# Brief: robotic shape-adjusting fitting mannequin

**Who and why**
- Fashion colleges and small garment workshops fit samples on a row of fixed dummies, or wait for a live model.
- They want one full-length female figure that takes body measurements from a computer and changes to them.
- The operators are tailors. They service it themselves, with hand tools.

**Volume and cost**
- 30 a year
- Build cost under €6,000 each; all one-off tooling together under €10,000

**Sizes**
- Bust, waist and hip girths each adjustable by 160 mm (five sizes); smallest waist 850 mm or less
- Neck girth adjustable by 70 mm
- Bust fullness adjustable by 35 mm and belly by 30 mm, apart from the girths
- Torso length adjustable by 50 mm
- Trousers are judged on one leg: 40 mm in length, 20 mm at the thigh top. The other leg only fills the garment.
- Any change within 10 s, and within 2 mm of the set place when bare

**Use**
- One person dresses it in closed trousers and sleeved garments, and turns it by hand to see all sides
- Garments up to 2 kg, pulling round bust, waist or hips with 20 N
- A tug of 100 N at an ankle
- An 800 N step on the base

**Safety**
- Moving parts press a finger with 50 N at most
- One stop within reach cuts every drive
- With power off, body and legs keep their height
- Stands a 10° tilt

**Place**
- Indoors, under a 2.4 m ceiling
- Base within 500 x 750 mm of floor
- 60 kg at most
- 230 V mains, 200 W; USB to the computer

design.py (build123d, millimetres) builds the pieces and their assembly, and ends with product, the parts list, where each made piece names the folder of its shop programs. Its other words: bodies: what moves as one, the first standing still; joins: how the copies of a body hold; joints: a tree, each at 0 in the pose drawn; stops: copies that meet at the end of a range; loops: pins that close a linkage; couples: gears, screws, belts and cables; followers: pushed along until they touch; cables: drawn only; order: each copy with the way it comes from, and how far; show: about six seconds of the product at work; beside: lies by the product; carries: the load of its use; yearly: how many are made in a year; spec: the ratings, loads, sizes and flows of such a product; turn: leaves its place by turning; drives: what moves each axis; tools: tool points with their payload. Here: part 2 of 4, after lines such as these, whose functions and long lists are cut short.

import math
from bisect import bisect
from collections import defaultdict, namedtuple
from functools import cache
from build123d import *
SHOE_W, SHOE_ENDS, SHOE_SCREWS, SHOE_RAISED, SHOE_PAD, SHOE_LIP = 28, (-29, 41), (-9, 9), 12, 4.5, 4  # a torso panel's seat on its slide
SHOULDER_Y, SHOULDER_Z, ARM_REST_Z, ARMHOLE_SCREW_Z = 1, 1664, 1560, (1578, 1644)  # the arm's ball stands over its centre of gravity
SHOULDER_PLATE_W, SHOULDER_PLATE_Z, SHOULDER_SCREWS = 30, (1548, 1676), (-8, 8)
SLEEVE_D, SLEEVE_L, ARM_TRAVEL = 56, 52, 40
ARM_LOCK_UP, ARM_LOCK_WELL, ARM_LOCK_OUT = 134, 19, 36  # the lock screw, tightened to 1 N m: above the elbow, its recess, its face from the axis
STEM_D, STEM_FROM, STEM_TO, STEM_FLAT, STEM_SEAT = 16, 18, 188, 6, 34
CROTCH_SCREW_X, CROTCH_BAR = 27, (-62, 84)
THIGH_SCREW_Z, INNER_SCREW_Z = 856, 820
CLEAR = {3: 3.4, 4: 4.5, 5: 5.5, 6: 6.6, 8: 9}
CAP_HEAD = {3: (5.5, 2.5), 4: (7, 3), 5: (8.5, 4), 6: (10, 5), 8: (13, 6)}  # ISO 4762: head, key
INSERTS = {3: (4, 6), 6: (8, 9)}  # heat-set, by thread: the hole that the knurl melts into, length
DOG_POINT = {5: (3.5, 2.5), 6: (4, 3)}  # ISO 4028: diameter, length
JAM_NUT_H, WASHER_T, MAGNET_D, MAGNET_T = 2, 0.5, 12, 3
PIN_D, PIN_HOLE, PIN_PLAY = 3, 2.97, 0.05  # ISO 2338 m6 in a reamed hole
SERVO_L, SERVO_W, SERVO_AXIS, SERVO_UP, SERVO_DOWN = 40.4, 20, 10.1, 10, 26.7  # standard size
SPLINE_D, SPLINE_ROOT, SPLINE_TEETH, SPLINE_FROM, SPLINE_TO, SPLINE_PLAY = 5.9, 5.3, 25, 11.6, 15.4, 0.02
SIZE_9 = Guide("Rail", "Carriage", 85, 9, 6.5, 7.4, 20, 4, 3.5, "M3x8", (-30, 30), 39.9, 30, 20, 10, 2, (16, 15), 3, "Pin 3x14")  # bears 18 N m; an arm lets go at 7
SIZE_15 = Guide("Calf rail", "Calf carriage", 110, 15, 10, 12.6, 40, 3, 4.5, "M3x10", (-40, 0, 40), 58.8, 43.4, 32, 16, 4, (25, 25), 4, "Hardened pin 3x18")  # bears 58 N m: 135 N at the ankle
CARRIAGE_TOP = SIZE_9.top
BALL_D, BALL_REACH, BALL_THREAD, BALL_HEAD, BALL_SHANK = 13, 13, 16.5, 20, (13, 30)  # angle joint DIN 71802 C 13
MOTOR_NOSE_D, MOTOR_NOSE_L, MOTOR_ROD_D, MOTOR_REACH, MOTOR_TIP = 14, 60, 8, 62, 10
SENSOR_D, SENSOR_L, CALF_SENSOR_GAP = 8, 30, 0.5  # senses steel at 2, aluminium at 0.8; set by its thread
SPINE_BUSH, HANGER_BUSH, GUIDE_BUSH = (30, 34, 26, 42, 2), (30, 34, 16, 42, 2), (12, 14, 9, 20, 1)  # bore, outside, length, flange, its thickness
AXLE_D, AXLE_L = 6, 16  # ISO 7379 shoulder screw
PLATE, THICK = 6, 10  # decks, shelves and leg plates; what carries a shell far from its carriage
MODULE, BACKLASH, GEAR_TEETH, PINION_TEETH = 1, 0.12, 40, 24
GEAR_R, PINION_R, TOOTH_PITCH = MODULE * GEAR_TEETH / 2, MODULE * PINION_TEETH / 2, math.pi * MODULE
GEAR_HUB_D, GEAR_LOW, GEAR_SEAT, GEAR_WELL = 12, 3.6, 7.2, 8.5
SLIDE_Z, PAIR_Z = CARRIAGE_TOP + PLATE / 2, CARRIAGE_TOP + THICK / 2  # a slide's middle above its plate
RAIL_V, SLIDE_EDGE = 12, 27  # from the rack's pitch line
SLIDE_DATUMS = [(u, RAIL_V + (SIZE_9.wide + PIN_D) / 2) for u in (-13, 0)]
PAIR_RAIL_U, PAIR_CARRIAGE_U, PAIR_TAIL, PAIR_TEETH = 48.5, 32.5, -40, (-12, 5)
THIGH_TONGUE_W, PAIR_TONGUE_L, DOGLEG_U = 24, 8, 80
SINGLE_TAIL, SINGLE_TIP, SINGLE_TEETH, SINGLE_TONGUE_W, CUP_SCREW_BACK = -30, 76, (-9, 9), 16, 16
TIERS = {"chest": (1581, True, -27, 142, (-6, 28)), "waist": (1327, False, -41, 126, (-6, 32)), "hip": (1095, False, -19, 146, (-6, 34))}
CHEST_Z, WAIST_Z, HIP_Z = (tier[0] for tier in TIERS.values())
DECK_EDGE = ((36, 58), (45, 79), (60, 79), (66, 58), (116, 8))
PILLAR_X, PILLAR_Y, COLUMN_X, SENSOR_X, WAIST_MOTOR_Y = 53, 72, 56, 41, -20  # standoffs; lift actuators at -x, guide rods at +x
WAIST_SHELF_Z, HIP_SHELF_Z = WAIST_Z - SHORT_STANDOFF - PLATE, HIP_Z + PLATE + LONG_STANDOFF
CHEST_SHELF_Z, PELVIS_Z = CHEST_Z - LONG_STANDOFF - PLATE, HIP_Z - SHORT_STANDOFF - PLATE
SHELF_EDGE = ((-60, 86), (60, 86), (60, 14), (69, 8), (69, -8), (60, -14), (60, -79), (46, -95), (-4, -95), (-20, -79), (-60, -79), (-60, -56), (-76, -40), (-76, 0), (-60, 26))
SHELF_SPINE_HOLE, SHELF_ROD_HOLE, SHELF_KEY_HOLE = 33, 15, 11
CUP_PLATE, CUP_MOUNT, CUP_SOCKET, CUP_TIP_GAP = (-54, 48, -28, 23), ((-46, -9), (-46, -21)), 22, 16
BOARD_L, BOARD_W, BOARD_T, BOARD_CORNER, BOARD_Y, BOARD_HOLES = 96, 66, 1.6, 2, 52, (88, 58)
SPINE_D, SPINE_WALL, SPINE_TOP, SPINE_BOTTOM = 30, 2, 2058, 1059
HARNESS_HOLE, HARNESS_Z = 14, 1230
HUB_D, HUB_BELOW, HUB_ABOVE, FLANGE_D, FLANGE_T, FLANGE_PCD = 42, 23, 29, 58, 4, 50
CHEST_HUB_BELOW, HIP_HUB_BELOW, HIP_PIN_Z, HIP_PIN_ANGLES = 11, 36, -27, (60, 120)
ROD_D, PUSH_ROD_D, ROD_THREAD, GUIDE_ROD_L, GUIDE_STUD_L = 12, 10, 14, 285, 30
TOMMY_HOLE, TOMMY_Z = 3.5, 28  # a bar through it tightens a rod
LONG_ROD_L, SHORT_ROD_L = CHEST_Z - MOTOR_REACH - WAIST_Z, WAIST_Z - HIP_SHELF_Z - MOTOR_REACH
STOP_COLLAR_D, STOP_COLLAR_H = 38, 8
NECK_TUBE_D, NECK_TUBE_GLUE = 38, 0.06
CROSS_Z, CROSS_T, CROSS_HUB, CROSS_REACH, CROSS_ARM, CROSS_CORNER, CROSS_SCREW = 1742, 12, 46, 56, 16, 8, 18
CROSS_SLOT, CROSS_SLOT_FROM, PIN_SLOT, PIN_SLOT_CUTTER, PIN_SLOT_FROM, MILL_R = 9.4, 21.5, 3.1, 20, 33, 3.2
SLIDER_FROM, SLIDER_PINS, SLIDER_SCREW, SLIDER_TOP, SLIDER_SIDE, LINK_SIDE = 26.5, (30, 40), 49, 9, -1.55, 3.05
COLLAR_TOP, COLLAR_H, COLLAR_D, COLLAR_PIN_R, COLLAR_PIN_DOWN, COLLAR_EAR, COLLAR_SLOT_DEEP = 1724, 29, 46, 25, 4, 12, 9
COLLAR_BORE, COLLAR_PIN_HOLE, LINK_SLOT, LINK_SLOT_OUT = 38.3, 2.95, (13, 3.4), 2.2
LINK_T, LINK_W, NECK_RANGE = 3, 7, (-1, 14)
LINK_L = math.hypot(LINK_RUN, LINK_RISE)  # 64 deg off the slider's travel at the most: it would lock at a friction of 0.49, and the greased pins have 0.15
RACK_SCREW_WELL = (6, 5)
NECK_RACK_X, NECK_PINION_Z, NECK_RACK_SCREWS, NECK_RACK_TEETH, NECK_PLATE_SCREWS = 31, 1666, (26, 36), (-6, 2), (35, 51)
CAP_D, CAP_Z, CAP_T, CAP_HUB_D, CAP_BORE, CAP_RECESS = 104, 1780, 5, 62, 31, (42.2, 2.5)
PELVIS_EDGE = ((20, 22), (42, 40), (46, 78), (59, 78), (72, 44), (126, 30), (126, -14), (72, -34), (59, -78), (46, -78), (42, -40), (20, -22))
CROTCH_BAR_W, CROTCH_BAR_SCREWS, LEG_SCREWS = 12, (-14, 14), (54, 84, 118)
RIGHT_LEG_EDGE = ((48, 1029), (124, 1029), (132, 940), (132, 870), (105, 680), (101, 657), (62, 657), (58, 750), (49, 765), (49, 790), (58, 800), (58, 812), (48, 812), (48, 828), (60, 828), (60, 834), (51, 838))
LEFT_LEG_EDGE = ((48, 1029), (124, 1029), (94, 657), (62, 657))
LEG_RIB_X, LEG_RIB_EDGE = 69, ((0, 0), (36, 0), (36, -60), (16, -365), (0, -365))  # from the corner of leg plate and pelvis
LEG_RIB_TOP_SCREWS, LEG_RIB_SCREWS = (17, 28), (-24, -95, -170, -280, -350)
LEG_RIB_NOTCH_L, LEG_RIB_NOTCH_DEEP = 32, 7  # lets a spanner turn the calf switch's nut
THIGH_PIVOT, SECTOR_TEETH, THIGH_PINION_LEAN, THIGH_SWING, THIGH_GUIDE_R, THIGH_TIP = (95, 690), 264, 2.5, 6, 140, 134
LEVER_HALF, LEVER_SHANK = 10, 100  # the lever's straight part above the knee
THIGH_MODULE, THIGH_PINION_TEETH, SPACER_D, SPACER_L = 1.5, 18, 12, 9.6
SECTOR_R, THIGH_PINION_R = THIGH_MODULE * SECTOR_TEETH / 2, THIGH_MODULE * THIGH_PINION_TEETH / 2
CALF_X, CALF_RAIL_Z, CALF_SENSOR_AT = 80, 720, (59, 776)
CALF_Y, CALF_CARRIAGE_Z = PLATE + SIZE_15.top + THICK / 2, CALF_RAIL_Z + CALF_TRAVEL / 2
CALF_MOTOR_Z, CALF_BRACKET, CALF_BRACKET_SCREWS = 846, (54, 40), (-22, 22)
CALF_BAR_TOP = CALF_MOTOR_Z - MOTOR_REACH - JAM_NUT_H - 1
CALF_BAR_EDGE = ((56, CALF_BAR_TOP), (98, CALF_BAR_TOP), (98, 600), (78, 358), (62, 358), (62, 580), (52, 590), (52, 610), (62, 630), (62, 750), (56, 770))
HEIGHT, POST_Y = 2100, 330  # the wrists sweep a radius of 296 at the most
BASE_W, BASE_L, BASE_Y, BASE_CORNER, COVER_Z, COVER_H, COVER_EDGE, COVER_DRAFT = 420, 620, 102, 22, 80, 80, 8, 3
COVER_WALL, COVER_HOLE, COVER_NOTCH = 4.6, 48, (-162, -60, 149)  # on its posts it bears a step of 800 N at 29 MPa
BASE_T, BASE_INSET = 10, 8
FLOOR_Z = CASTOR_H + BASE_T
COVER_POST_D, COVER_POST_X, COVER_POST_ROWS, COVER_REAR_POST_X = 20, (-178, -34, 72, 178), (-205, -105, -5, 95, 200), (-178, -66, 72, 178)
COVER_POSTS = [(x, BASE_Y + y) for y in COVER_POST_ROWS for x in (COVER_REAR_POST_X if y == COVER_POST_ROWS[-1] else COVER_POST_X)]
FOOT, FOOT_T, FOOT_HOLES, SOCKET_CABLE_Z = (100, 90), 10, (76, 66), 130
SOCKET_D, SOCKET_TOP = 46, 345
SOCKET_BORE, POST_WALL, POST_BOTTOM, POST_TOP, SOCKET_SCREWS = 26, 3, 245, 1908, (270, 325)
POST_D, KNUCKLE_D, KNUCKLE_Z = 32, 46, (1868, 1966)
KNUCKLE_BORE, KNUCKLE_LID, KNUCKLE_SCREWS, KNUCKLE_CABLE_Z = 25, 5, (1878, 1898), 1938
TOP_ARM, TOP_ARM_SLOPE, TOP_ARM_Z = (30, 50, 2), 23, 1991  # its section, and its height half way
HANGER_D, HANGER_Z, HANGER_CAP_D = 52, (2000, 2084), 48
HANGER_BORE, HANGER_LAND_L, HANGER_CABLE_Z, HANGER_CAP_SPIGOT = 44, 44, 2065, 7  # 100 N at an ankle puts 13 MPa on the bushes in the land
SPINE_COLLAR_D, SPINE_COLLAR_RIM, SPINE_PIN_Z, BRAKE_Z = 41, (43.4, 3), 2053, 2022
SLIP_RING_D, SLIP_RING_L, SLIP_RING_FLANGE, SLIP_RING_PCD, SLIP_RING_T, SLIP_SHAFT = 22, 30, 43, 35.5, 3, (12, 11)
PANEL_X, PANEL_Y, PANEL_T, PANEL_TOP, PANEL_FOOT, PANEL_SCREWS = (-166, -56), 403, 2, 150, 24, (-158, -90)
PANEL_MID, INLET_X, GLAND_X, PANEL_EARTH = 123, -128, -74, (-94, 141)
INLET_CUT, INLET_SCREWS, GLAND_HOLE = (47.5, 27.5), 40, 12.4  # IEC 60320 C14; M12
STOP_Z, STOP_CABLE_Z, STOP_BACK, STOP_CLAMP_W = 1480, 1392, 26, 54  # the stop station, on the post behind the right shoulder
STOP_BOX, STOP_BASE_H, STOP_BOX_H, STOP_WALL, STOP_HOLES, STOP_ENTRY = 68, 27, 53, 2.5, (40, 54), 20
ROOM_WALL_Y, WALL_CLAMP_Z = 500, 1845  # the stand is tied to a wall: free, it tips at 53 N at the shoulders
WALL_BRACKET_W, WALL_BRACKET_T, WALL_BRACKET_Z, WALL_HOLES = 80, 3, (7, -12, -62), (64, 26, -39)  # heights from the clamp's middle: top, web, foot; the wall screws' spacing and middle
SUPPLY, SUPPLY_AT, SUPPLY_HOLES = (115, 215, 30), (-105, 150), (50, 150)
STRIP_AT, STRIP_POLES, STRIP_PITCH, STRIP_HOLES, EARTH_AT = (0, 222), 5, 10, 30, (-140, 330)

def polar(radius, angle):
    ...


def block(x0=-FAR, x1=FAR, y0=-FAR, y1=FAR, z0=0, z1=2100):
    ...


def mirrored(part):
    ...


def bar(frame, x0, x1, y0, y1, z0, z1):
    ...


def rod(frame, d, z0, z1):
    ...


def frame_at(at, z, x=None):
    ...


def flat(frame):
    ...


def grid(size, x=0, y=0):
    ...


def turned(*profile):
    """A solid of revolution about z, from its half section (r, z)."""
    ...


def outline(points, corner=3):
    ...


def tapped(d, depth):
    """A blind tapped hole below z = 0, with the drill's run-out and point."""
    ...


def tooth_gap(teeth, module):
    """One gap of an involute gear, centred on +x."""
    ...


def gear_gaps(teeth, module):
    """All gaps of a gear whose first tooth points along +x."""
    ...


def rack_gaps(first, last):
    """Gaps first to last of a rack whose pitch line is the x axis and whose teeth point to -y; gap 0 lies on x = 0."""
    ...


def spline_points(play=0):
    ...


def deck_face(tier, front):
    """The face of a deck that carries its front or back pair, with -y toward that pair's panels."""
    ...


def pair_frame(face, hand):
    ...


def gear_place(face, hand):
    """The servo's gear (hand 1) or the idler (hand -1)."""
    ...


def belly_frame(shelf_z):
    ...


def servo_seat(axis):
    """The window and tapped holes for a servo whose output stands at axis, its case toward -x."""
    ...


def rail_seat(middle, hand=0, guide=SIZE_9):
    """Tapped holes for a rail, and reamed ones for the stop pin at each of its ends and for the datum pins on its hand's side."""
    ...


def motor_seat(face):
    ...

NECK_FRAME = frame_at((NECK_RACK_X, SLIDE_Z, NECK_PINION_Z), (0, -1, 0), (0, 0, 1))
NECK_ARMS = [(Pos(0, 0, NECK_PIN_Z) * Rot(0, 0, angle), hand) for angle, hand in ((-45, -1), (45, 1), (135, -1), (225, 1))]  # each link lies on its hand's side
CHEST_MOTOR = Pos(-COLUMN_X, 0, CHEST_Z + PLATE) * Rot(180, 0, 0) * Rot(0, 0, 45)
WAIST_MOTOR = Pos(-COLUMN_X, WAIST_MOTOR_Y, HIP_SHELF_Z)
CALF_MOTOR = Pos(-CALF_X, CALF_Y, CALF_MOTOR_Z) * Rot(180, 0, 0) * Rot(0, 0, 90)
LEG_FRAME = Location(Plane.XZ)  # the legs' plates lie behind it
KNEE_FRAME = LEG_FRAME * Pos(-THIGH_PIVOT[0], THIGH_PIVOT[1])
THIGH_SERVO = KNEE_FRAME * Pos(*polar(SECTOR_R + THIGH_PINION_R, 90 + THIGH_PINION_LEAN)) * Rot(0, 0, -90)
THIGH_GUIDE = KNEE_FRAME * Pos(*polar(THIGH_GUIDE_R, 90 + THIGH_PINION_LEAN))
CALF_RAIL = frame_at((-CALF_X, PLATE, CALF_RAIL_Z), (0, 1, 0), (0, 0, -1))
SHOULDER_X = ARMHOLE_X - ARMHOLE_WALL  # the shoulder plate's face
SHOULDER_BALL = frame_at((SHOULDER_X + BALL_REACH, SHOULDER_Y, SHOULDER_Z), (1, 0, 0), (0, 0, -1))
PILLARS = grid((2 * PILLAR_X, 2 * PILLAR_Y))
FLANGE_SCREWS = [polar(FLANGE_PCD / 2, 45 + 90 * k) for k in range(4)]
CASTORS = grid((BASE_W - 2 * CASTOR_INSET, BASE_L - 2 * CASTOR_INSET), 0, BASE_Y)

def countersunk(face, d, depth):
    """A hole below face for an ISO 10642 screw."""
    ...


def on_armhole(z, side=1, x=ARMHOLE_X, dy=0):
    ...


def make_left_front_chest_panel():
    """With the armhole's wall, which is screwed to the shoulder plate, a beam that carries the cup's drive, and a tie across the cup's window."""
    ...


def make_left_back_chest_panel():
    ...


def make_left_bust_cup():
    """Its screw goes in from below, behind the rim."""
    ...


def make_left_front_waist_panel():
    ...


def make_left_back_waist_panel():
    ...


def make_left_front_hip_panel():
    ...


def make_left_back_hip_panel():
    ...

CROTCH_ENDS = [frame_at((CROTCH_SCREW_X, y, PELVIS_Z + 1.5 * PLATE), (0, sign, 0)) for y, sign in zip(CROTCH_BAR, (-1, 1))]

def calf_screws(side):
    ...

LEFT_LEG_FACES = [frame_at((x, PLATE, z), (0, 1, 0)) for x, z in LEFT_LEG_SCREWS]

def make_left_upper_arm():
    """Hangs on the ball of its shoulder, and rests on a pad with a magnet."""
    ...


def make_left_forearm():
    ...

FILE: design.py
def make_right_front_chest_panel():
    return mirrored(make_left_front_chest_panel())


def make_right_back_chest_panel():
    return mirrored(make_left_back_chest_panel())


def make_right_bust_cup():
    return mirrored(make_left_bust_cup())


def make_right_front_waist_panel():
    return mirrored(make_left_front_waist_panel())


def make_right_back_waist_panel():
    return mirrored(make_left_back_waist_panel())


def make_right_front_hip_panel():
    return mirrored(make_left_front_hip_panel())


def make_right_back_hip_panel():
    return mirrored(make_left_back_hip_panel())


def make_right_upper_arm():
    return mirrored(make_left_upper_arm())


def make_right_forearm():
    return mirrored(make_left_forearm())


# ================================================================ plates: laser cut, then drilled, tapped and reamed
def plate(edge, place=Location(), holes=(), corner=3, thickness=PLATE):
    """A plate below z = 0. Its holes are given where they lie in the product, and place is where the plate lies."""
    with BuildPart() as part:
        extrude(outline(edge, corner), amount=-thickness, dir=(0, 0, 1))
        add([hole.moved(place.inverse()) for hole in holes], mode=Mode.SUBTRACT)
    return part.part


def through(place, d, points, thickness=PLATE):
    return [rod(place * Pos(*point), d, -thickness, 0) for point in points]


def on_top(z):
    return Pos(0, 0, z + PLATE)


def deck(tier, holes):
    """A tier's support plate: one pair of slides on each face, the spine's flange under it."""
    top = on_top(TIERS[tier][0])
    right = [*DECK_EDGE, *((x, -y) for x, y in DECK_EDGE[::-1])]
    holes = [*holes, *through(top, HUB_D + 0.3, [(0, 0)]), *through(top, 3, FLANGE_SCREWS)]
    for front in (True, False):
        face = deck_face(tier, front)
        holes += [*servo_seat(gear_place(face, 1)), rod(gear_place(face, -1), 5, -PLATE, 0)]
        for hand in (1, -1):
            holes += rail_seat(pair_frame(face, hand) * Pos(PAIR_RAIL_U, hand * RAIL_V), hand)
    return plate([*right, *((-x, -y) for x, y in right)], top, holes)


def guide_holes(top):
    return [*through(top, GUIDE_BUSH[1], [(COLUMN_X, 0)]), *through(top, SENSOR_D, [(SENSOR_X, 0)])]


NECK_PLATE_FEET = [frame_at((x, SLIDE_Z + PLATE / 2, CHEST_Z), (0, 0, -1)) for x in NECK_PLATE_SCREWS]


def make_chest_deck():
    top = on_top(CHEST_Z)
    return deck("chest", [*guide_holes(top), *motor_seat(CHEST_MOTOR), *through(top, CLEAR[4], PILLARS[1::2]), *(countersunk(foot, 3, PLATE) for foot in NECK_PLATE_FEET)])


def make_waist_deck():
    top = on_top(WAIST_Z)
    return deck("waist", [*through(top, CLEAR[6], [flat(CHEST_MOTOR), flat(WAIST_MOTOR), (COLUMN_X, 0)]), *through(top, 4, PILLARS)])


def make_hip_deck():
    top = on_top(HIP_Z)
    return deck("hip", [*guide_holes(top), *through(top, CLEAR[4], PILLARS)])


def pinion_axis(drive, hand, case_ahead):
    return drive * Pos(0, -hand * PINION_R) * Rot(0, 0, 180 * case_ahead)


def make_shelf():
    """Carries a belly drive and a tier board; on the hips also the waist's lift."""
    top, drive = on_top(HIP_SHELF_Z), belly_frame(HIP_SHELF_Z)
    return plate(SHELF_EDGE, top, [*through(top, SHELF_SPINE_HOLE, [(0, 0)]), *through(top, SHELF_ROD_HOLE, [(COLUMN_X, 0)]), *through(top, CLEAR[4], PILLARS), *through(top, 3, grid(BOARD_HOLES, 0, BOARD_Y)),
                                   *through(top, SHELF_KEY_HOLE, [flat(CHEST_MOTOR)]), *motor_seat(WAIST_MOTOR), *servo_seat(pinion_axis(drive, 1, True)), *rail_seat(drive * Pos(0, RAIL_V), 1)])


def make_board_shelf():
    x, near, far = PILLAR_X + 7, BOARD_Y - BOARD_W / 2, BOARD_Y + BOARD_W / 2 + 1
    edge = [(-x, far), (x, far), (x, 60), (BOARD_L / 2 + 2, near), (BOARD_L / 2 - 12, near), (30, 64), (-30, 64), (12 - BOARD_L / 2, near), (-BOARD_L / 2 - 2, near), (-x, 60)]
    return plate(edge, holes=[*through(Pos(), CLEAR[4], PILLARS[1::2]), *through(Pos(), 3, grid(BOARD_HOLES, 0, BOARD_Y))])


def make_cup_plate():
    u0, u1, v0, v1 = CUP_PLATE
    return plate([(u0, v0), (20, v0), (u1, 2), (u1, v1), (u0, v1)], holes=[*servo_seat(pinion_axis(Pos(), 1, False)), *rail_seat(Pos(0, RAIL_V), 1), *through(Pos(), CLEAR[3], CUP_MOUNT)])


def make_neck_plate():
    foot, side = CHEST_Z + PLATE - NECK_PINION_Z, SERVO_W / 2 + 5
    feet = [tapped(3, 11).moved(at * Pos(0, 0, -PLATE)) for at in NECK_PLATE_FEET]
    return plate([(foot, -PINION_R - side), (21, -PINION_R - side), (21, side - PINION_R), (foot, side - PINION_R)], NECK_FRAME, [*servo_seat(pinion_axis(NECK_FRAME, 1, False)), *feet], 1.5)


def leg_screws(side):
    """Down through the pelvis plate: into the leg plate's edge, then into its rib."""
    return [*(Pos(side * x, PLATE / 2, PELVIS_Z) for x in LEG_SCREWS), *(Pos(side * LEG_RIB_X, -y, PELVIS_Z) for y in LEG_RIB_TOP_SCREWS)]


def leg_rib_screws(side):
    return [frame_at((side * LEG_RIB_X, 0, PELVIS_Z + z), (0, 1, 0)) for z in LEG_RIB_SCREWS]


def leg_rib_place(side):
    return frame_at((side * LEG_RIB_X - PLATE / 2, 0, PELVIS_Z), (-1, 0, 0), (0, -1, 0))


def make_leg_rib():
    """Stands in front of a leg plate from pelvis to knee, and makes a T of it."""
    low, high = (CALF_SENSOR_AT[1] - PELVIS_Z + end * LEG_RIB_NOTCH_L / 2 for end in (-1, 1))
    notch = [(0, low), (LEG_RIB_NOTCH_DEEP, low), (LEG_RIB_NOTCH_DEEP, high), (0, high)]
    return plate([*LEG_RIB_EDGE, *notch], leg_rib_place(1), [tapped(3, 11).moved(at) for at in (*leg_screws(1)[len(LEG_SCREWS):], *leg_rib_screws(1))], 1)


def leg_root(side):
    return [*(tapped(3, 11).moved(at) for at in leg_screws(side)[:len(LEG_SCREWS)]), *(rod(at, CLEAR[3], 0, PLATE) for at in leg_rib_screws(side))]


def make_pelvis_plate():
    top = on_top(PELVIS_Z)
    return plate([*PELVIS_EDGE, *((-x, y) for x, y in PELVIS_EDGE[::-1])], top, [*through(top, CLEAR[4], PILLARS), *through(top, 3, [(CROTCH_SCREW_X, y) for y in CROTCH_BAR_SCREWS]),
                                                                               *through(top, CLEAR[3], [flat(at) for side in (1, -1) for at in leg_screws(side)])])


CROTCH_BAR_AT = Pos(CROTCH_SCREW_X, 0, PELVIS_Z + 2 * PLATE)


def make_crotch_bar():
    x, (y0, y1) = CROTCH_BAR_W / 2, CROTCH_BAR
    return plate([(-x, y0), (x, y0), (x, y1), (-x, y1)], CROTCH_BAR_AT, [*through(CROTCH_BAR_AT, CLEAR[3], [(0, y) for y in CROTCH_BAR_SCREWS]), *(tapped(3, 10).moved(end) for end in CROTCH_ENDS)], 1)


LEG_PLATE_AT = LEG_FRAME * Pos(0, PELVIS_Z)
INNER_THIGH_TIP = frame_at((-RIGHT_LEG_EDGE[0][0], PLATE / 2, INNER_SCREW_Z), (1, 0, 0))
CALF_SENSOR = frame_at((-CALF_SENSOR_AT[0], CALF_Y - THICK / 2 - CALF_SENSOR_GAP, CALF_SENSOR_AT[1]), (0, 1, 0))
CALF_BRACKET_AT = Pos(-CALF_X, PLATE, CALF_MOTOR_Z)
CALF_BRACKET_FEET = [CALF_BRACKET_AT * frame_at((x, 0, -PLATE / 2), (0, -1, 0)) for x in CALF_BRACKET_SCREWS]


def make_right_leg_plate():
    holes = [*leg_root(-1), tapped(3, 10).moved(INNER_THIGH_TIP), *servo_seat(THIGH_SERVO), *rail_seat(CALF_RAIL, guide=SIZE_15), *(rod(at, CLEAR[3], 0, PLATE) for at in CALF_BRACKET_FEET),
             rod(KNEE_FRAME, 5, -PLATE, 0), rod(THIGH_GUIDE, 5, -PLATE, 0), rod(CALF_SENSOR, SENSOR_D, -SENSOR_L, 0)]
    return plate([(-x, z - PELVIS_Z) for x, z in RIGHT_LEG_EDGE], LEG_PLATE_AT, holes, 1.5)


def make_left_leg_plate():
    return plate([(x, z - PELVIS_Z) for x, z in LEFT_LEG_EDGE], LEG_PLATE_AT, [*leg_root(1), *(rod(face, 4, -PLATE, 0) for face in LEFT_LEG_FACES)], 1.5)


CALF_CARRIAGE = CALF_RAIL * Pos(CALF_RAIL_Z - CALF_CARRIAGE_Z, 0)
CALF_BAR_AT = LEG_FRAME * Pos(-CALF_X, CALF_CARRIAGE_Z, THICK / 2 - CALF_Y)


def make_calf_bracket():
    """Carries the calf's actuator behind the leg plate."""
    x, deep = CALF_BRACKET[0] / 2, CALF_BRACKET[1]
    return plate([(-x, 0), (x, 0), (x, 18), (x - 8, deep), (8 - x, deep), (-x, 18)], CALF_BRACKET_AT, [*motor_seat(CALF_MOTOR), *(tapped(3, 11).moved(at) for at in CALF_BRACKET_FEET)], 1)


def make_calf_bar():
    face, side = calf_screws(-1)
    holes = [*(rod(CALF_CARRIAGE * Pos(u, v, SIZE_15.top), CLEAR[3], 0, THICK) for u, v in grid(SIZE_15.pattern)), rod(face, 3, -THICK, 0), tapped(3, 10).moved(side),
             tapped(4, MOTOR_TIP).moved(Pos(-CALF_X, CALF_Y, CALF_BAR_TOP))]
    return plate([(CALF_X - x, z - CALF_CARRIAGE_Z) for x, z in CALF_BAR_EDGE], CALF_BAR_AT, holes, thickness=THICK)


def make_panel_shoe():
    """Its face lies on z = 0, and y runs along it. Chest panels take the lower tapped hole, waist and hip panels the raised one."""
    x, (y0, y1) = SHOE_W / 2, SHOE_ENDS
    return plate([(-x, y0), (x, y0), (x, y1), (-x, y1)], holes=[*through(Pos(), 4, [(0, 0), (0, SHOE_RAISED)]), *(countersunk(Pos(v, 0), 3, PLATE) for v in SHOE_SCREWS)], corner=2)


SHOULDER_SLIDE_Z = CHEST_Z + PLATE + PAIR_Z


def shoulder_plate_place(side):
    return frame_at((side * SHOULDER_X, SHOULDER_Y, SHOULDER_SLIDE_Z), (side, 0, 0), (0, side, 0))


def ball_place(side):
    return frame_at(on_armhole(SHOULDER_Z, side, SHOULDER_BALL.position.X).position, (side, 0, 0), (0, 0, -1))


def make_shoulder_plate():
    """Stands on the front chest slide behind the armhole's wall, and takes both the arm's ball and its rest."""
    x, (y0, y1) = SHOULDER_PLATE_W / 2, (z - SHOULDER_SLIDE_Z for z in SHOULDER_PLATE_Z)
    holes = [*through(Pos(), 8, [(0, SHOULDER_Z - SHOULDER_SLIDE_Z)], THICK), *through(Pos(), 4, [(0, z - SHOULDER_SLIDE_Z) for z in ARMHOLE_SCREW_Z], THICK), *(countersunk(Pos(y, 0), 4, THICK) for y in SHOULDER_SCREWS)]
    return plate([(-x, -12), (-7, y0), (7, y0), (x, -12), (x, 12), (10, y1), (-10, y1), (-x, 12)], holes=holes, thickness=THICK)


def make_stop_clamp():
    """Three slide on the post: two carry the stop station, one the wall bracket."""
    x, y = STOP_BACK, STOP_CLAMP_W / 2
    holes = [*through(Pos(), 2 * POST_SEAT, [(0, 0)], THICK), side_hole(6, -THICK / 2, 0), *(tapped(4, 9).moved(frame_at((-x, side * STOP_HOLES[0] / 2, -THICK / 2), (-1, 0, 0))) for side in (1, -1))]
    return plate([(-x, -y), (12, -y), (y, -12), (y, 12), (12, y), (-x, y)], holes=holes, thickness=THICK)


# Toothed plates lie about z = 0, so that one piece serves both hands.
def toothed(edge, gaps, holes, thickness=PLATE):
    with BuildPart() as part:
        extrude(outline(edge, 1), amount=thickness / 2, both=True)
        add(holes, mode=Mode.SUBTRACT)
        if gaps:
            extrude(gaps, amount=thickness, both=True, mode=Mode.SUBTRACT)
    return part.part


def carriage_holes(u, thickness):
    top = Pos(u, 0, thickness / 2)
    return [*through(top, CLEAR[3], grid(SIZE_9.pattern, 0, RAIL_V), thickness), *through(top, PIN_HOLE, SLIDE_DATUMS, thickness)]


def pair_slide(tier, teeth, outside=((DOGLEG_U + 14, 18),), holes=()):
    """Rack and panel bracket in one: it bends round the columns to the tongue that takes the shoe."""
    v, tip = TIERS[tier][2], TIERS[tier][3] - PLATE
    near, far = v + SHOE_W / 2, v - SHOE_W / 2
    edge = [(PAIR_TAIL, -MODULE), (DOGLEG_U, -MODULE), (DOGLEG_U + 12, far), (tip, far), (tip, near), (tip - PAIR_TONGUE_L, near), *outside, (PAIR_CARRIAGE_U + 16, SLIDE_EDGE),
            (PAIR_CARRIAGE_U - 16, SLIDE_EDGE), (2, 8), (PAIR_TAIL + 4, 8), (PAIR_TAIL, 4)]
    shoe = [tapped(3, 11).moved(Pos(tip, v + each) * Rot(0, 90, 0)) for each in SHOE_SCREWS]
    return toothed(edge, teeth and rack_gaps(*PAIR_TEETH), [*carriage_holes(PAIR_CARRIAGE_U, THICK), *shoe, *holes], THICK)


def make_shoulder_slide(teeth=True):
    """The front chest slide, with an outrigger to the shoulder plate."""
    back = (pair_frame(deck_face("chest", True), 1) * Pos(0, 0, PAIR_Z)).inverse()
    corner = lambda x, dy: flat(back * Pos(x, SHOULDER_Y + dy, 0))
    x, y = SHOULDER_X - THICK, SHOULDER_PLATE_W / 2
    return pair_slide("chest", teeth, [corner(x, -y), corner(x, y), corner(112, y)], [tapped(4, 11).moved(back * on_armhole(SHOULDER_SLIDE_Z, 1, x, dy)) for dy in SHOULDER_SCREWS])


def make_chest_slide(teeth=True):
    return pair_slide("chest", teeth)


def make_waist_slide(teeth=True):
    return pair_slide("waist", teeth)


def make_hip_slide(teeth=True):
    return pair_slide("hip", teeth)


def make_straight_slide(teeth=True):
    """For bellies (screw in the tongue's end) and cups (screw in its side)."""
    near, far, nose = RAIL_V + SINGLE_TONGUE_W / 2, RAIL_V - SINGLE_TONGUE_W / 2, -SINGLE_TAIL
    edge = [(-nose, -MODULE), (nose, -MODULE), (nose + 6, far), (SINGLE_TIP, far), (SINGLE_TIP, near), (nose, near), (16, 24), (7, 24), (3, SLIDE_EDGE), (-16, SLIDE_EDGE), (-nose, 10)]
    side = tapped(3, 9).moved(Pos(SINGLE_TIP - CUP_SCREW_BACK, far) * Rot(90, 0, 0))
    return toothed(edge, teeth and rack_gaps(*SINGLE_TEETH), [*carriage_holes(0, PLATE), tapped(3, 10).moved(Pos(SINGLE_TIP, RAIL_V) * Rot(0, 90, 0)), side])


def make_neck_rack(teeth=True):
    top, head = COLLAR_TOP - COLLAR_H - NECK_PINION_Z, NECK_RACK_X - NECK_RACK_SCREWS[1] - 4
    edge = [(-22, -MODULE), (top - 12, -MODULE), (top - 12, head), (top, head), (top, 9), (-22, 9)]
    return toothed(edge, teeth and rack_gaps(*NECK_RACK_TEETH), [tapped(3, 7).moved(Pos(top, NECK_RACK_X - x) * Rot(0, 90, 0)) for x in NECK_RACK_SCREWS])


def make_thigh_lever(teeth=True):
    """Swings about the knee; its top is a sector of a large gear. The arc slot guides it, and ends its swing."""
    tip, z, half = THIGH_PIVOT[0] - THIGH_TIP, THIGH_SCREW_Z - THIGH_PIVOT[1], THIGH_TONGUE_W / 2
    edge = [(LEVER_HALF, -LEVER_HALF), (LEVER_HALF, LEVER_SHANK), (20, 128), (20, 210), (-18, 210), (-18, z + half), (tip, z + half), (tip, z - half), (-18, z - half), (-18, 128),
            (-LEVER_HALF, LEVER_SHANK), (-LEVER_HALF, -LEVER_HALF)]
    with BuildPart() as lever:
        with BuildSketch():
            add(outline(edge, 2))
            Circle(SECTOR_R + THIGH_MODULE, mode=Mode.INTERSECT)
            Circle((AXLE_D + PIN_PLAY) / 2, mode=Mode.SUBTRACT)
            SlotArc(CenterArc((0, 0), THIGH_GUIDE_R, 90 + THIGH_PINION_LEAN - THIGH_SWING, THIGH_SWING), AXLE_D + 0.4, mode=Mode.SUBTRACT)
            if teeth:
                with PolarLocations(0, 9, 90 + THIGH_PINION_LEAN - 6 * 360 / SECTOR_TEETH, 9 * 360 / SECTOR_TEETH):
                    add(tooth_gap(SECTOR_TEETH, THIGH_MODULE), mode=Mode.SUBTRACT)
        extrude(amount=PLATE / 2, both=True)
        add(tapped(3, 10).moved(Pos(tip, z) * Rot(0, -90, 0)), mode=Mode.SUBTRACT)
    return lever.part


def make_neck_slider():
    low, step = 0.5 - CROSS_T / 2, SLIDER_PINS[1] - 2
    edge = [(SLIDER_FROM, low), (CROSS_REACH, low), (CROSS_REACH, SLIDER_TOP), (step, SLIDER_TOP), (step - 3, -low), (SLIDER_FROM, -low)]
    pins = through(Pos(0, 0, PLATE / 2), PIN_HOLE, [(r, 0) for r in SLIDER_PINS])
    return toothed(edge, None, [*pins, tapped(3, 8).moved(Pos(SLIDER_SCREW, SLIDER_TOP) * Rot(-90, 0, 0))])


def make_neck_link():
    with BuildPart() as link:
        with BuildSketch():
            SlotCenterToCenter(LINK_L, LINK_W)
            with GridLocations(LINK_L, 1, 2, 1):
                Circle((PIN_D + PIN_PLAY) / 2, mode=Mode.SUBTRACT)
        extrude(amount=LINK_T / 2, both=True)
    return link.part


BASE_AT = Pos(0, 0, FLOOR_Z)
PANEL_FEET = [(x, PANEL_Y - PANEL_FOOT + 7) for x in PANEL_SCREWS]
STRIP_SCREWS = [(STRIP_AT[0] + x, STRIP_AT[1]) for x in (-STRIP_HOLES / 2, STRIP_HOLES / 2)]


def make_base_plate():
    """Its weight keeps the stand upright."""
    corners = grid((BASE_W - 2 * BASE_INSET, BASE_L - 2 * BASE_INSET), 0, BASE_Y)
    holes = {12: CASTORS, 8: grid(FOOT_HOLES, 0, POST_Y), CLEAR[5]: COVER_POSTS, CLEAR[4]: grid(SUPPLY_HOLES, *SUPPLY_AT), 4: [*PANEL_FEET, EARTH_AT], 3: STRIP_SCREWS}
    return plate([corners[k] for k in (0, 2, 3, 1)], holes=[hole for d, points in holes.items() for hole in through(Pos(), d, points, BASE_T)], corner=BASE_CORNER - BASE_INSET + 2, thickness=BASE_T)


def make_socket_foot():
    corners = grid(FOOT)
    return plate([corners[k] for k in (0, 2, 3, 1)], holes=[*through(Pos(), CLEAR[8], grid(FOOT_HOLES), FOOT_T), *through(Pos(), SOCKET_BORE, [(0, 0)], FOOT_T)], corner=8, thickness=FOOT_T)


def on_panel(x):
    return frame_at((x, PANEL_Y, PANEL_MID), (0, 1, 0), (1, 0, 0))


EARTH_STUD = frame_at((PANEL_EARTH[0], PANEL_Y, PANEL_EARTH[1]), (0, 1, 0), (1, 0, 0))


def make_rear_panel():
    """A bent bracket for inlet and data lead"""
    with BuildPart() as bracket:
        with BuildSketch(Plane.YZ.offset(PANEL_X[0])):
            with BuildLine():
                Polyline((-PANEL_FOOT, 0), (0, 0), (0, PANEL_TOP - FLOOR_Z), (-PANEL_T, PANEL_TOP - FLOOR_Z), (-PANEL_T, PANEL_T), (-PANEL_FOOT, PANEL_T), close=True)
            make_face()
            fillet(vertices().sort_by_distance((0, 0))[0], 2 * PANEL_T)
            fillet(vertices().sort_by_distance((-PANEL_T, PANEL_T))[0], PANEL_T)
        extrude(amount=PANEL_X[1] - PANEL_X[0], dir=(1, 0, 0))
        holes = [bar(on_panel(INLET_X), -INLET_CUT[0] / 2, INLET_CUT[0] / 2, -INLET_CUT[1] / 2, INLET_CUT[1] / 2, -PANEL_T, 0), *through(on_panel(INLET_X), CLEAR[3], [(0, -INLET_SCREWS / 2), (0, INLET_SCREWS / 2)], PANEL_T),
                 rod(on_panel(GLAND_X), GLAND_HOLE, -PANEL_T, 0), rod(EARTH_STUD, CLEAR[4], -PANEL_T, 0), *through(Pos(0, 0, FLOOR_Z + PANEL_T), CLEAR[4], PANEL_FEET, PANEL_T)]
        add([hole.moved(Pos(0, -PANEL_Y, -FLOOR_Z)) for hole in holes], mode=Mode.SUBTRACT)
    return bracket.part


def make_wall_bracket():
    """Bent from strip: up against the clamp on the post, down along the wall, where four 6 mm screws hold it."""
    deep, t, (top, low, foot) = ROOM_WALL_Y - POST_Y - STOP_BACK, WALL_BRACKET_T, WALL_BRACKET_Z
    with BuildPart() as strap:
        with BuildSketch(Plane.YZ.offset(-WALL_BRACKET_W / 2)):
            with BuildLine():
                Polyline((0, top), (0, low), (deep - t, low), (deep - t, foot), (deep, foot), (deep, low + t), (t, low + t), (t, top), close=True)
            make_face()
            for bend, radius in (((0, low), 2 * t), ((t, low + t), t), ((deep, low + t), 2 * t), ((deep - t, low), t)):
                fillet(vertices().sort_by_distance(bend)[0], radius)
        extrude(amount=WALL_BRACKET_W, dir=(1, 0, 0))
        holes = [*(rod(frame_at((side * STOP_HOLES[0] / 2, 0, 0), (0, 1, 0)), CLEAR[4], -1, t + 1) for side in (1, -1)),
                 *(rod(frame_at((x, deep, z), (0, 1, 0)), CLEAR[6], -t - 1, 1) for x, z in grid(WALL_HOLES[:2], 0, WALL_HOLES[2]))]
        add(holes, mode=Mode.SUBTRACT)
    return strap.part


# ================================================================ turned pieces. Profiles are (r, z), from the top down: the outside, then the bore
def edged(*points, c=0.5, bore=False):
    """A profile whose two ends are broken."""
    (r0, z0), (r1, z1), out = points[0], points[-1], c if bore else -c
    return ((r0 + out, z0), (r0, z0 - c), *points[1:-1], (r1, z1 + c), (r1 + out, z1))


def flange_outside(below):
    return edged((HUB_D / 2, HUB_ABOVE), (HUB_D / 2, 0), (FLANGE_D / 2, 0), (FLANGE_D / 2, -FLANGE_T), (HUB_D / 2, -FLANGE_T), (HUB_D / 2, -below))


def bore(*points):
    return edged(*points, bore=True)


def gear_blank(teeth, module=MODULE):
    tip, top = module * (teeth / 2 + 1), CARRIAGE_TOP + PLATE
    return (edged((tip, top), (tip, CARRIAGE_TOP), (GEAR_HUB_D / 2, CARRIAGE_TOP), (GEAR_HUB_D / 2, GEAR_LOW), c=0.3),
            ((GEAR_WELL / 2, top), (GEAR_WELL / 2, GEAR_SEAT), (SPLINE_ROOT / 2, GEAR_SEAT), (SPLINE_ROOT / 2, GEAR_LOW)))


BUSH_SEAT = SPINE_BUSH[1] / 2

HANGER_L, KNUCKLE_L, SOCKET_L = HANGER_Z[1] - HANGER_Z[0], KNUCKLE_Z[1] - KNUCKLE_Z[0], SOCKET_TOP - FLOOR_Z - FOOT_T
SPINE_COLLAR_Z, CAP_HUB_L = HANGER_Z[0] + HANGER_LAND_L + HANGER_BUSH[4], CAP_Z - CROSS_Z - CROSS_T
NECK_TUBE_L, GLUE_SEAT = CROSS_Z + CROSS_T - CHEST_Z + CHEST_HUB_BELOW, (NECK_TUBE_D + NECK_TUBE_GLUE) / 2
POST_SEAT, SPINE_SEAT, POST_IN_SOCKET, POST_IN_KNUCKLE = POST_D / 2 + 0.1, SPINE_D / 2 + 0.05, SOCKET_TOP - POST_BOTTOM, POST_TOP - KNUCKLE_Z[0]
CAP_SPIGOT_R, CAP_SCREW_Z = HANGER_BORE / 2 - 0.1, HANGER_Z[1] - HANGER_CAP_SPIGOT / 2
PROFILES = {
    "waist flange": (flange_outside(HUB_BELOW), bore((BUSH_SEAT, HUB_ABOVE), (BUSH_SEAT, -HUB_BELOW))),
    "chest flange": (flange_outside(CHEST_HUB_BELOW), bore((GLUE_SEAT, HUB_ABOVE), (GLUE_SEAT, -CHEST_HUB_BELOW))),
    "neck tube": (edged((NECK_TUBE_D / 2, NECK_TUBE_L), (NECK_TUBE_D / 2, 0)), bore((BUSH_SEAT, NECK_TUBE_L), (BUSH_SEAT, 0))),
    "hip flange": (flange_outside(HIP_HUB_BELOW), bore((SPINE_SEAT, HUB_ABOVE), (SPINE_SEAT, -HIP_HUB_BELOW))),
    "drive gear": gear_blank(GEAR_TEETH),
    "pinion": gear_blank(PINION_TEETH),
    "thigh pinion": gear_blank(THIGH_PINION_TEETH, THIGH_MODULE),
    "idler gear": (edged((GEAR_R + MODULE, AXLE_L - 0.15), (GEAR_R + MODULE, CARRIAGE_TOP), (GEAR_HUB_D / 2, CARRIAGE_TOP), (GEAR_HUB_D / 2, 0.05), c=0.3), ((AXLE_D / 2 + PIN_PLAY, AXLE_L - 0.15), (AXLE_D / 2 + PIN_PLAY, 0.05))),
    "lever spacer": (edged((SPACER_D / 2, SPACER_L), (SPACER_D / 2, 0), c=0.3), ((AXLE_D / 2 + PIN_PLAY, SPACER_L), (AXLE_D / 2 + PIN_PLAY, 0))),
    "stop collar": (edged((STOP_COLLAR_D / 2, STOP_COLLAR_H), (STOP_COLLAR_D / 2, 0)), (((ROD_D + PIN_PLAY) / 2, STOP_COLLAR_H), ((ROD_D + PIN_PLAY) / 2, 0))),
    "neck cap": (edged((CAP_D / 2, CAP_T), (CAP_D / 2, 0), (CAP_HUB_D / 2, 0), (CAP_HUB_D / 2, -CAP_HUB_L), c=1),
                 bore((CAP_BORE / 2, CAP_T), (CAP_BORE / 2, CAP_RECESS[1] - CAP_HUB_L), (CAP_RECESS[0] / 2, CAP_RECESS[1] - CAP_HUB_L), (CAP_RECESS[0] / 2, -CAP_HUB_L))),
    "spine collar": (edged((SPINE_COLLAR_D / 2, SPINE_TOP - SPINE_COLLAR_Z), (SPINE_COLLAR_D / 2, SPINE_COLLAR_RIM[1]), (SPINE_COLLAR_RIM[0] / 2, SPINE_COLLAR_RIM[1]), (SPINE_COLLAR_RIM[0] / 2, 0)),
                     bore((SPINE_SEAT, SPINE_TOP - SPINE_COLLAR_Z), (SPINE_SEAT, 0))),
    "hanger sleeve": (edged((HANGER_D / 2, HANGER_L), (HANGER_D / 2, 0)),
                      bore((HANGER_BORE / 2, HANGER_L), (HANGER_BORE / 2, HANGER_LAND_L), (BUSH_SEAT + 0.5, HANGER_LAND_L), (BUSH_SEAT, HANGER_LAND_L - 0.5), (BUSH_SEAT, 0))),
    "hanger cap": (edged((HANGER_CAP_D / 2, HEIGHT - HANGER_Z[1]), (HANGER_CAP_D / 2, 0), (CAP_SPIGOT_R, 0), (CAP_SPIGOT_R, -HANGER_CAP_SPIGOT), c=1), ((0, HEIGHT - HANGER_Z[1]), (0, -HANGER_CAP_SPIGOT))),
    "post sleeve": (edged((KNUCKLE_D / 2, KNUCKLE_L), (KNUCKLE_D / 2, 0)),
                    ((0, KNUCKLE_L), (0, KNUCKLE_L - KNUCKLE_LID), (KNUCKLE_BORE / 2, KNUCKLE_L - KNUCKLE_LID - 0.3 * KNUCKLE_BORE), (KNUCKLE_BORE / 2, POST_IN_KNUCKLE), (POST_SEAT, POST_IN_KNUCKLE), (POST_SEAT, 0.5), (POST_SEAT + 0.5, 0))),
    "post socket": (edged((SOCKET_D / 2, SOCKET_L), (SOCKET_D / 2, 0), c=1), ((POST_SEAT + 0.5, SOCKET_L), (POST_SEAT, SOCKET_L - 0.5), (POST_SEAT, SOCKET_L - POST_IN_SOCKET), (SOCKET_BORE / 2, SOCKET_L - POST_IN_SOCKET), (SOCKET_BORE / 2, 0))),
}


def revolved(name, holes=()):
    outside, inside = PROFILES[name]
    with BuildPart() as part:
        add(turned(*outside, *inside[::-1]))
        if holes:
            add(holes, mode=Mode.SUBTRACT)
    return part.part


def radial(z, angle):
    """A frame on the z axis that looks outward."""
    return frame_at((0, 0, z), (*polar(1, angle), 0))


def side_hole(d, z, angle):
    return rod(radial(z, angle), d, 0, 40)


def flange_holes():
    return through(Pos(), CLEAR[3], FLANGE_SCREWS, FLANGE_T)


def make_waist_flange():
    return revolved("waist flange", flange_holes())


def make_chest_flange():
    return revolved("chest flange", flange_holes())


def make_hip_flange():
    return revolved("hip flange", [*flange_holes(), *(side_hole(6, HIP_PIN_Z, angle) for angle in HIP_PIN_ANGLES)])


def gear(name, teeth, splined, module=MODULE):
    with BuildPart() as part:
        add(revolved(name))
        extrude(gear_gaps(teeth, module), amount=2 * AXLE_L, both=True, mode=Mode.SUBTRACT)
        if splined:  # the servo's 25-tooth spline
            with BuildSketch():
                Polygon(*spline_points(SPLINE_PLAY), align=None)
            extrude(amount=GEAR_SEAT, mode=Mode.SUBTRACT)
    return part.part


def make_drive_gear():
    return gear("drive gear", GEAR_TEETH, True)


def make_idler_gear():
    return gear("idler gear", GEAR_TEETH, False)


def make_pinion():
    return gear("pinion", PINION_TEETH, True)


def make_thigh_pinion():
    return gear("thigh pinion", THIGH_PINION_TEETH, True, THIGH_MODULE)


def make_lever_spacer():
    return revolved("lever spacer")


def make_stop_collar():
    """The lift's lower stop, and the target of its home switch."""
    return revolved("stop collar", [side_hole(5, STOP_COLLAR_H / 2, 0)])


CAP_SCREWS = [(0, side * CROSS_SCREW * math.sqrt(2)) for side in (-1, 1)]


def make_neck_cap():
    """Centred by the flange of the bush under it."""
    return revolved("neck cap", [countersunk(Pos(x, y, CAP_T), 4, CAP_T + CAP_HUB_L) for x, y in CAP_SCREWS])


def make_neck_tube():
    """Both of the chest's bushes sit in its one bore."""
    return revolved("neck tube")


SLIP_RING_SCREWS = [(0, side * SLIP_RING_PCD / 2) for side in (-1, 1)]
SLIP_SHAFT_Z = SPINE_TOP + SLIP_RING_T + SLIP_SHAFT[1] - 4
KEEPER_Z, KEEPER_ANGLE = SPINE_COLLAR_Z + SPINE_COLLAR_RIM[1] + 2.3, 135  # a screw over the collar's rim keeps the spine from rising


def make_spine_collar():
    return revolved("spine collar", [*(side_hole(5, SPINE_PIN_Z - SPINE_COLLAR_Z, angle) for angle in (0, 180)), *(tapped(3, 6).moved(Pos(x, y, SPINE_TOP - SPINE_COLLAR_Z)) for x, y in SLIP_RING_SCREWS)])


def make_hanger_sleeve():
    holes = [(5.5, SPINE_PIN_Z, 0), (5.5, SPINE_PIN_Z, 180), (5, BRAKE_Z, 0), (4, KEEPER_Z, KEEPER_ANGLE), (4, SLIP_SHAFT_Z, 180), (3, CAP_SCREW_Z, 180), (HARNESS_HOLE, HANGER_CABLE_Z, 90)]
    return revolved("hanger sleeve", [side_hole(d, z - HANGER_Z[0], angle) for d, z, angle in holes])


def make_hanger_cap():
    return revolved("hanger cap")


def make_post_sleeve():
    return revolved("post sleeve", [side_hole(HARNESS_HOLE, KNUCKLE_CABLE_Z - KNUCKLE_Z[0], -90), *(side_hole(6, z - KNUCKLE_Z[0], 90) for z in KNUCKLE_SCREWS)])


def make_post_socket():
    foot = FLOOR_Z + FOOT_T
    return revolved("post socket", [*(side_hole(HARNESS_HOLE, SOCKET_CABLE_Z - foot, angle) for angle in (-90, 0)), *(side_hole(6, z - foot, 90) for z in SOCKET_SCREWS)])


# ================================================================ sawn from tube and bar
def stock(d, length, wall=None, holes=()):
    with BuildPart() as part:
        with BuildSketch():
            Circle(d / 2)
            if wall:
                Circle(d / 2 - wall, mode=Mode.SUBTRACT)
        extrude(amount=length)
        if holes:
            add(holes, mode=Mode.SUBTRACT)
    return part.part


DOG_HOLE = {d: dog + 0.1 for d, (dog, _) in DOG_POINT.items()}


def make_spine():
    """Ground all along. Dog point screws pin the hips and the top collar through its wall, and their shoulders clamp it."""
    holes = [*((DOG_HOLE[6], HIP_Z + HIP_PIN_Z, angle) for angle in HIP_PIN_ANGLES), (HARNESS_HOLE, HARNESS_Z, 90), *((DOG_HOLE[5], SPINE_PIN_Z, angle) for angle in (0, 180))]
    return stock(SPINE_D, SPINE_TOP - SPINE_BOTTOM, SPINE_WALL, [side_hole(d, z - SPINE_BOTTOM, angle) for d, z, angle in holes])


def make_post():
    """A dog point screw at each end enters a hole, and keeps the arm straight ahead."""
    return stock(POST_D, POST_TOP - POST_BOTTOM, POST_WALL, [side_hole(HARNESS_HOLE, STOP_CABLE_Z - POST_BOTTOM, 180), *(side_hole(DOG_HOLE[6], z - POST_BOTTOM, 90) for z in (SOCKET_SCREWS[0], KNUCKLE_SCREWS[1]))])


def push_rod(length):
    """One end is locked on an actuator's tip. The other only bears on the waist deck, and a shoulder screw keeps it there with 10 of free play."""
    return stock(PUSH_ROD_D, length, holes=[tapped(4, ROD_THREAD).moved(Rot(180, 0, 0)), tapped(5, ROD_THREAD).moved(Pos(0, 0, length)), rod(radial(TOMMY_Z, 90), TOMMY_HOLE, -ROD_D, ROD_D)])


def make_guide_rod():
    """Two stand end to end on the waist deck, and keep chest and waist from twisting."""
    return stock(ROD_D, GUIDE_ROD_L, holes=[tapped(6, ROD_THREAD).moved(Rot(180, 0, 0)), rod(radial(TOMMY_Z, 90), TOMMY_HOLE, -ROD_D, ROD_D)])


def make_long_push_rod():
    return push_rod(LONG_ROD_L)


def make_short_push_rod():
    return push_rod(SHORT_ROD_L)


def make_cover_post():
    return stock(COVER_POST_D, COVER_Z + COVER_H - COVER_WALL - FLOOR_Z, holes=[tapped(5, 18).moved(Rot(180, 0, 0))])


STEM_SLOT = (ARM_LOCK_UP - STEM_FROM - 3, ARM_LOCK_UP - STEM_FROM + ARM_TRAVEL + 3)


def make_arm_stem():
    """The lock screw bears on the flat, whose ends stop the forearm."""
    return stock(STEM_D, STEM_TO - STEM_FROM, holes=[block(y1=-STEM_FLAT, z0=STEM_SLOT[0], z1=STEM_SLOT[1])])


TOP_ARM_AT = Pos(0, (HANGER_D / 2 + POST_Y - KNUCKLE_D / 2) / 2, TOP_ARM_Z) * Rot(-TOP_ARM_SLOPE, 0, 0)


def make_top_arm():
    """Box tube along y, coped to both sleeves."""
    width, height, wall = TOP_ARM
    with BuildPart() as arm:
        with BuildSketch(Plane.XZ):
            RectangleRounded(width, height, 2 * wall)
            RectangleRounded(width - 2 * wall, height - 2 * wall, wall, mode=Mode.SUBTRACT)
        extrude(amount=POST_Y, both=True)
        add(block(y0=0, y1=POST_Y, z0=1800, z1=2200).moved(TOP_ARM_AT.inverse()), mode=Mode.INTERSECT)
        add([rod(TOP_ARM_AT.inverse() * Pos(0, y), d, 1800, 2200) for y, d in ((0, HANGER_D), (POST_Y, KNUCKLE_D))], mode=Mode.SUBTRACT)
    return arm.part


# ================================================================ milled
def cross_outline():
    with BuildSketch() as cross:
        RectangleRounded(CROSS_HUB, CROSS_HUB, CROSS_CORNER)
        Rectangle(2 * CROSS_REACH, CROSS_ARM)
        Rectangle(CROSS_ARM, 2 * CROSS_REACH)
        fillet([v for v in cross.vertices() if math.isclose(abs(v.X) + abs(v.Y), (CROSS_HUB + CROSS_ARM) / 2)], MILL_R)
    return cross.sketch


def make_neck_cross():
    """Four forked arms; the sliders' pins run in the greased slots through their cheeks. Bonded on the neck tube like the chest flange, so the bush inside stays round."""
    with BuildPart() as cross:
        extrude(cross_outline(), amount=CROSS_T)
        with BuildSketch():
            Circle(GLUE_SEAT)
            with PolarLocations(CROSS_SLOT_FROM + CROSS_REACH / 2, 4):
                RectangleRounded(CROSS_REACH, CROSS_SLOT, MILL_R)
        extrude(amount=CROSS_T, mode=Mode.SUBTRACT)
        with BuildSketch(Plane.XY.offset(CROSS_T / 2)):
            with PolarLocations(PIN_SLOT_FROM + CROSS_REACH / 2, 4):
                SlotCenterToCenter(CROSS_REACH, PIN_SLOT_CUTTER)
        extrude(amount=PIN_SLOT / 2, both=True, mode=Mode.SUBTRACT)
        add(through(Pos(0, 0, CROSS_T), 4, grid((2 * CROSS_SCREW,) * 2)[::3], CROSS_T), mode=Mode.SUBTRACT)
    return cross.part


COLLAR_EARS = [Rot(0, 0, arm.orientation.Z) * Pos(COLLAR_PIN_R, hand * LINK_SIDE) for arm, hand in NECK_ARMS]


def collar_outline():
    with BuildSketch() as collar:
        Circle(COLLAR_D / 2)
        with Locations(*COLLAR_EARS):
            with Locations((-3, 0)):
                Rectangle(16, COLLAR_EAR)
        with Locations((NECK_RACK_SCREWS[0] + 3, 0)):
            Rectangle(24, 10)
        fillet([v for v in collar.vertices() if math.isclose(math.hypot(v.X, v.Y), COLLAR_D / 2) and abs(v.Y) > 1], MILL_R)
    return collar.sketch


def make_neck_collar():
    """Slides on the neck tube; the rack hangs under its lug and the links stand in its ears."""
    with BuildPart() as collar:
        extrude(collar_outline(), amount=-COLLAR_H, dir=(0, 0, 1))
        Hole(COLLAR_BORE / 2)
        with BuildSketch():
            with Locations(*[ear * Pos(LINK_SLOT_OUT, 0) for ear in COLLAR_EARS]):
                SlotOverall(*LINK_SLOT)
        extrude(amount=-COLLAR_SLOT_DEEP, mode=Mode.SUBTRACT)
        add([rod(ear * Pos(0, 0, -COLLAR_PIN_DOWN) * Rot(90, 0, 0), COLLAR_PIN_HOLE, -COLLAR_EAR / 2 - 2, COLLAR_EAR / 2 + 2) for ear in COLLAR_EARS], mode=Mode.SUBTRACT)
        with Locations(*[(x, 0) for x in NECK_RACK_SCREWS]):
            CounterBoreHole(CLEAR[3] / 2, RACK_SCREW_WELL[0] / 2, RACK_SCREW_WELL[1])
    return collar.part


# ================================================================ formed cover, board
def cover_form(inset):
    with BuildPart() as form:
        with BuildSketch():
            RectangleRounded(BASE_W - 2 * inset, BASE_L - 2 * inset, BASE_CORNER - inset)
        extrude(amount=COVER_H - inset, taper=COVER_DRAFT)
        fillet(form.edges().group_by(Axis.Z)[-1], COVER_EDGE - inset)
    return form.part


def make_base_cover():
    with BuildPart() as cover:
        add(cover_form(0))
        add(cover_form(COVER_WALL), mode=Mode.SUBTRACT)
        add([rod(Pos(0, POST_Y - BASE_Y), COVER_HOLE, 0, COVER_H), block(*COVER_NOTCH[:2], BASE_L / 2 - 10, z1=COVER_NOTCH[2] - COVER_Z)], mode=Mode.SUBTRACT)
    return cover.part


def make_tier_board():
    with BuildPart() as board:
        with BuildSketch():
            RectangleRounded(BOARD_L, BOARD_W, BOARD_CORNER)
            with GridLocations(*BOARD_HOLES, 2, 2):
                Circle(1.6, mode=Mode.SUBTRACT)
        extrude(amount=BOARD_T)
    return board.part


# ================================================================ bought
def keyed(body, key, top, depth):
    with BuildPart() as screw:
        add(body)
        with BuildSketch(Plane.XY.offset(top)):
            RegularPolygon(key / 2, 6, major_radius=False)
        extrude(amount=-depth, mode=Mode.SUBTRACT)
    return screw.part


def shank(d, length):
    return (d / 2, 0.4 - length), (d / 2 - 0.4, -length), (0, -length)


def make_cap_screw(d, length):
    head, key = CAP_HEAD[d]
    return keyed(turned((0, d), (head / 2 - 0.3, d), (head / 2, d - 0.3), (head / 2, 0), (d / 2, 0), *shank(d, length)), key, d, 0.55 * d)


def make_sunk_screw(d, length):
    return keyed(turned((0, 0), (1.12 * d, 0), (d / 2, -0.62 * d), *shank(d, length)), d / 2 + 0.5, 0, 0.4 * d)


def make_set_screw(d, length):
    return keyed(turned((0, 0), (d / 2, 0), *shank(d, length)), d / 2, 0, 0.6 * d)


def make_dog_screw(d, length):
    dog, long = DOG_POINT[d]
    return keyed(turned((0, 0), (d / 2, 0), (d / 2, long - length), (dog / 2, long - length), *shank(dog, length)), d / 2, 0, 0.6 * d)


def make_gear_screw():
    return keyed(turned((0, 1.65), (1.3, 1.65), (2.6, 0.7), (3.45, 0.6), (3.45, 0), (1.5, 0), *shank(3, 5)), 2, 1.65, 1)


def make_button_screw(length):
    return keyed(turned((0, 1.65), (1.2, 1.65), (2.6, 0.66), (2.85, 0.25), (2.85, 0), (1.5, 0), *shank(3, length)), 2, 1.65, 1)


def make_shoulder_screw():
    return keyed(turned((0, AXLE_L + 4.5), (5, AXLE_L + 4.5), (5, AXLE_L), (AXLE_D / 2, AXLE_L), (AXLE_D / 2, 0), (2.5, 0), *shank(5, 9.5)), 3, AXLE_L + 4.5, 2.4)


def make_pin(length):
    return turned((0, length), *edged((PIN_D / 2, length), (PIN_D / 2, 0), c=0.3), (0, 0))


def make_stud(d, length):
    return turned((0, 0), (d / 2, 0), *shank(d, length))


def make_insert(d):
    """As melted in"""
    hole, length = INSERTS[d]
    return turned((d / 2, 0), (hole / 2, 0), (hole / 2, -length), (d / 2, -length))


def make_washer():
    return turned((1.6, 0), (3.5, 0), (3.5, WASHER_T), (1.6, WASHER_T))


def make_magnet():
    return turned((0, MAGNET_T), *edged((MAGNET_D / 2, MAGNET_T), (MAGNET_D / 2, 0), c=0.2), (0, 0))


def make_ball_stud():
    with BuildPart() as stud:
        Sphere(BALL_D / 2)
        add([rod(Pos(), 7, 4 - BALL_REACH, 0), rod(Pos(), BALL_D, -BALL_REACH, 1 - BALL_REACH), rod(Pos(), 8, -BALL_REACH - BALL_THREAD, -BALL_REACH)])
        with BuildSketch(Plane.XY.offset(1 - BALL_REACH)):
            RegularPolygon(5.5, 6, major_radius=False)
        extrude(amount=3.5)
    return stud.part


def make_ball_socket():
    with BuildPart() as head:
        Sphere(BALL_HEAD / 2)
        add(rod(Rot(0, 90, 0), BALL_SHANK[0], 0, BALL_SHANK[1]))
        add([rod(Pos(), BALL_HEAD - 1, -BALL_HEAD, -3.5), rod(Pos(), BALL_D - 0.8, -BALL_HEAD, 0), rod(Rot(0, 90, 0), 8, 14, BALL_SHANK[1])], mode=Mode.SUBTRACT)
        Sphere(BALL_D / 2 + 0.05, mode=Mode.SUBTRACT)
    return head.part
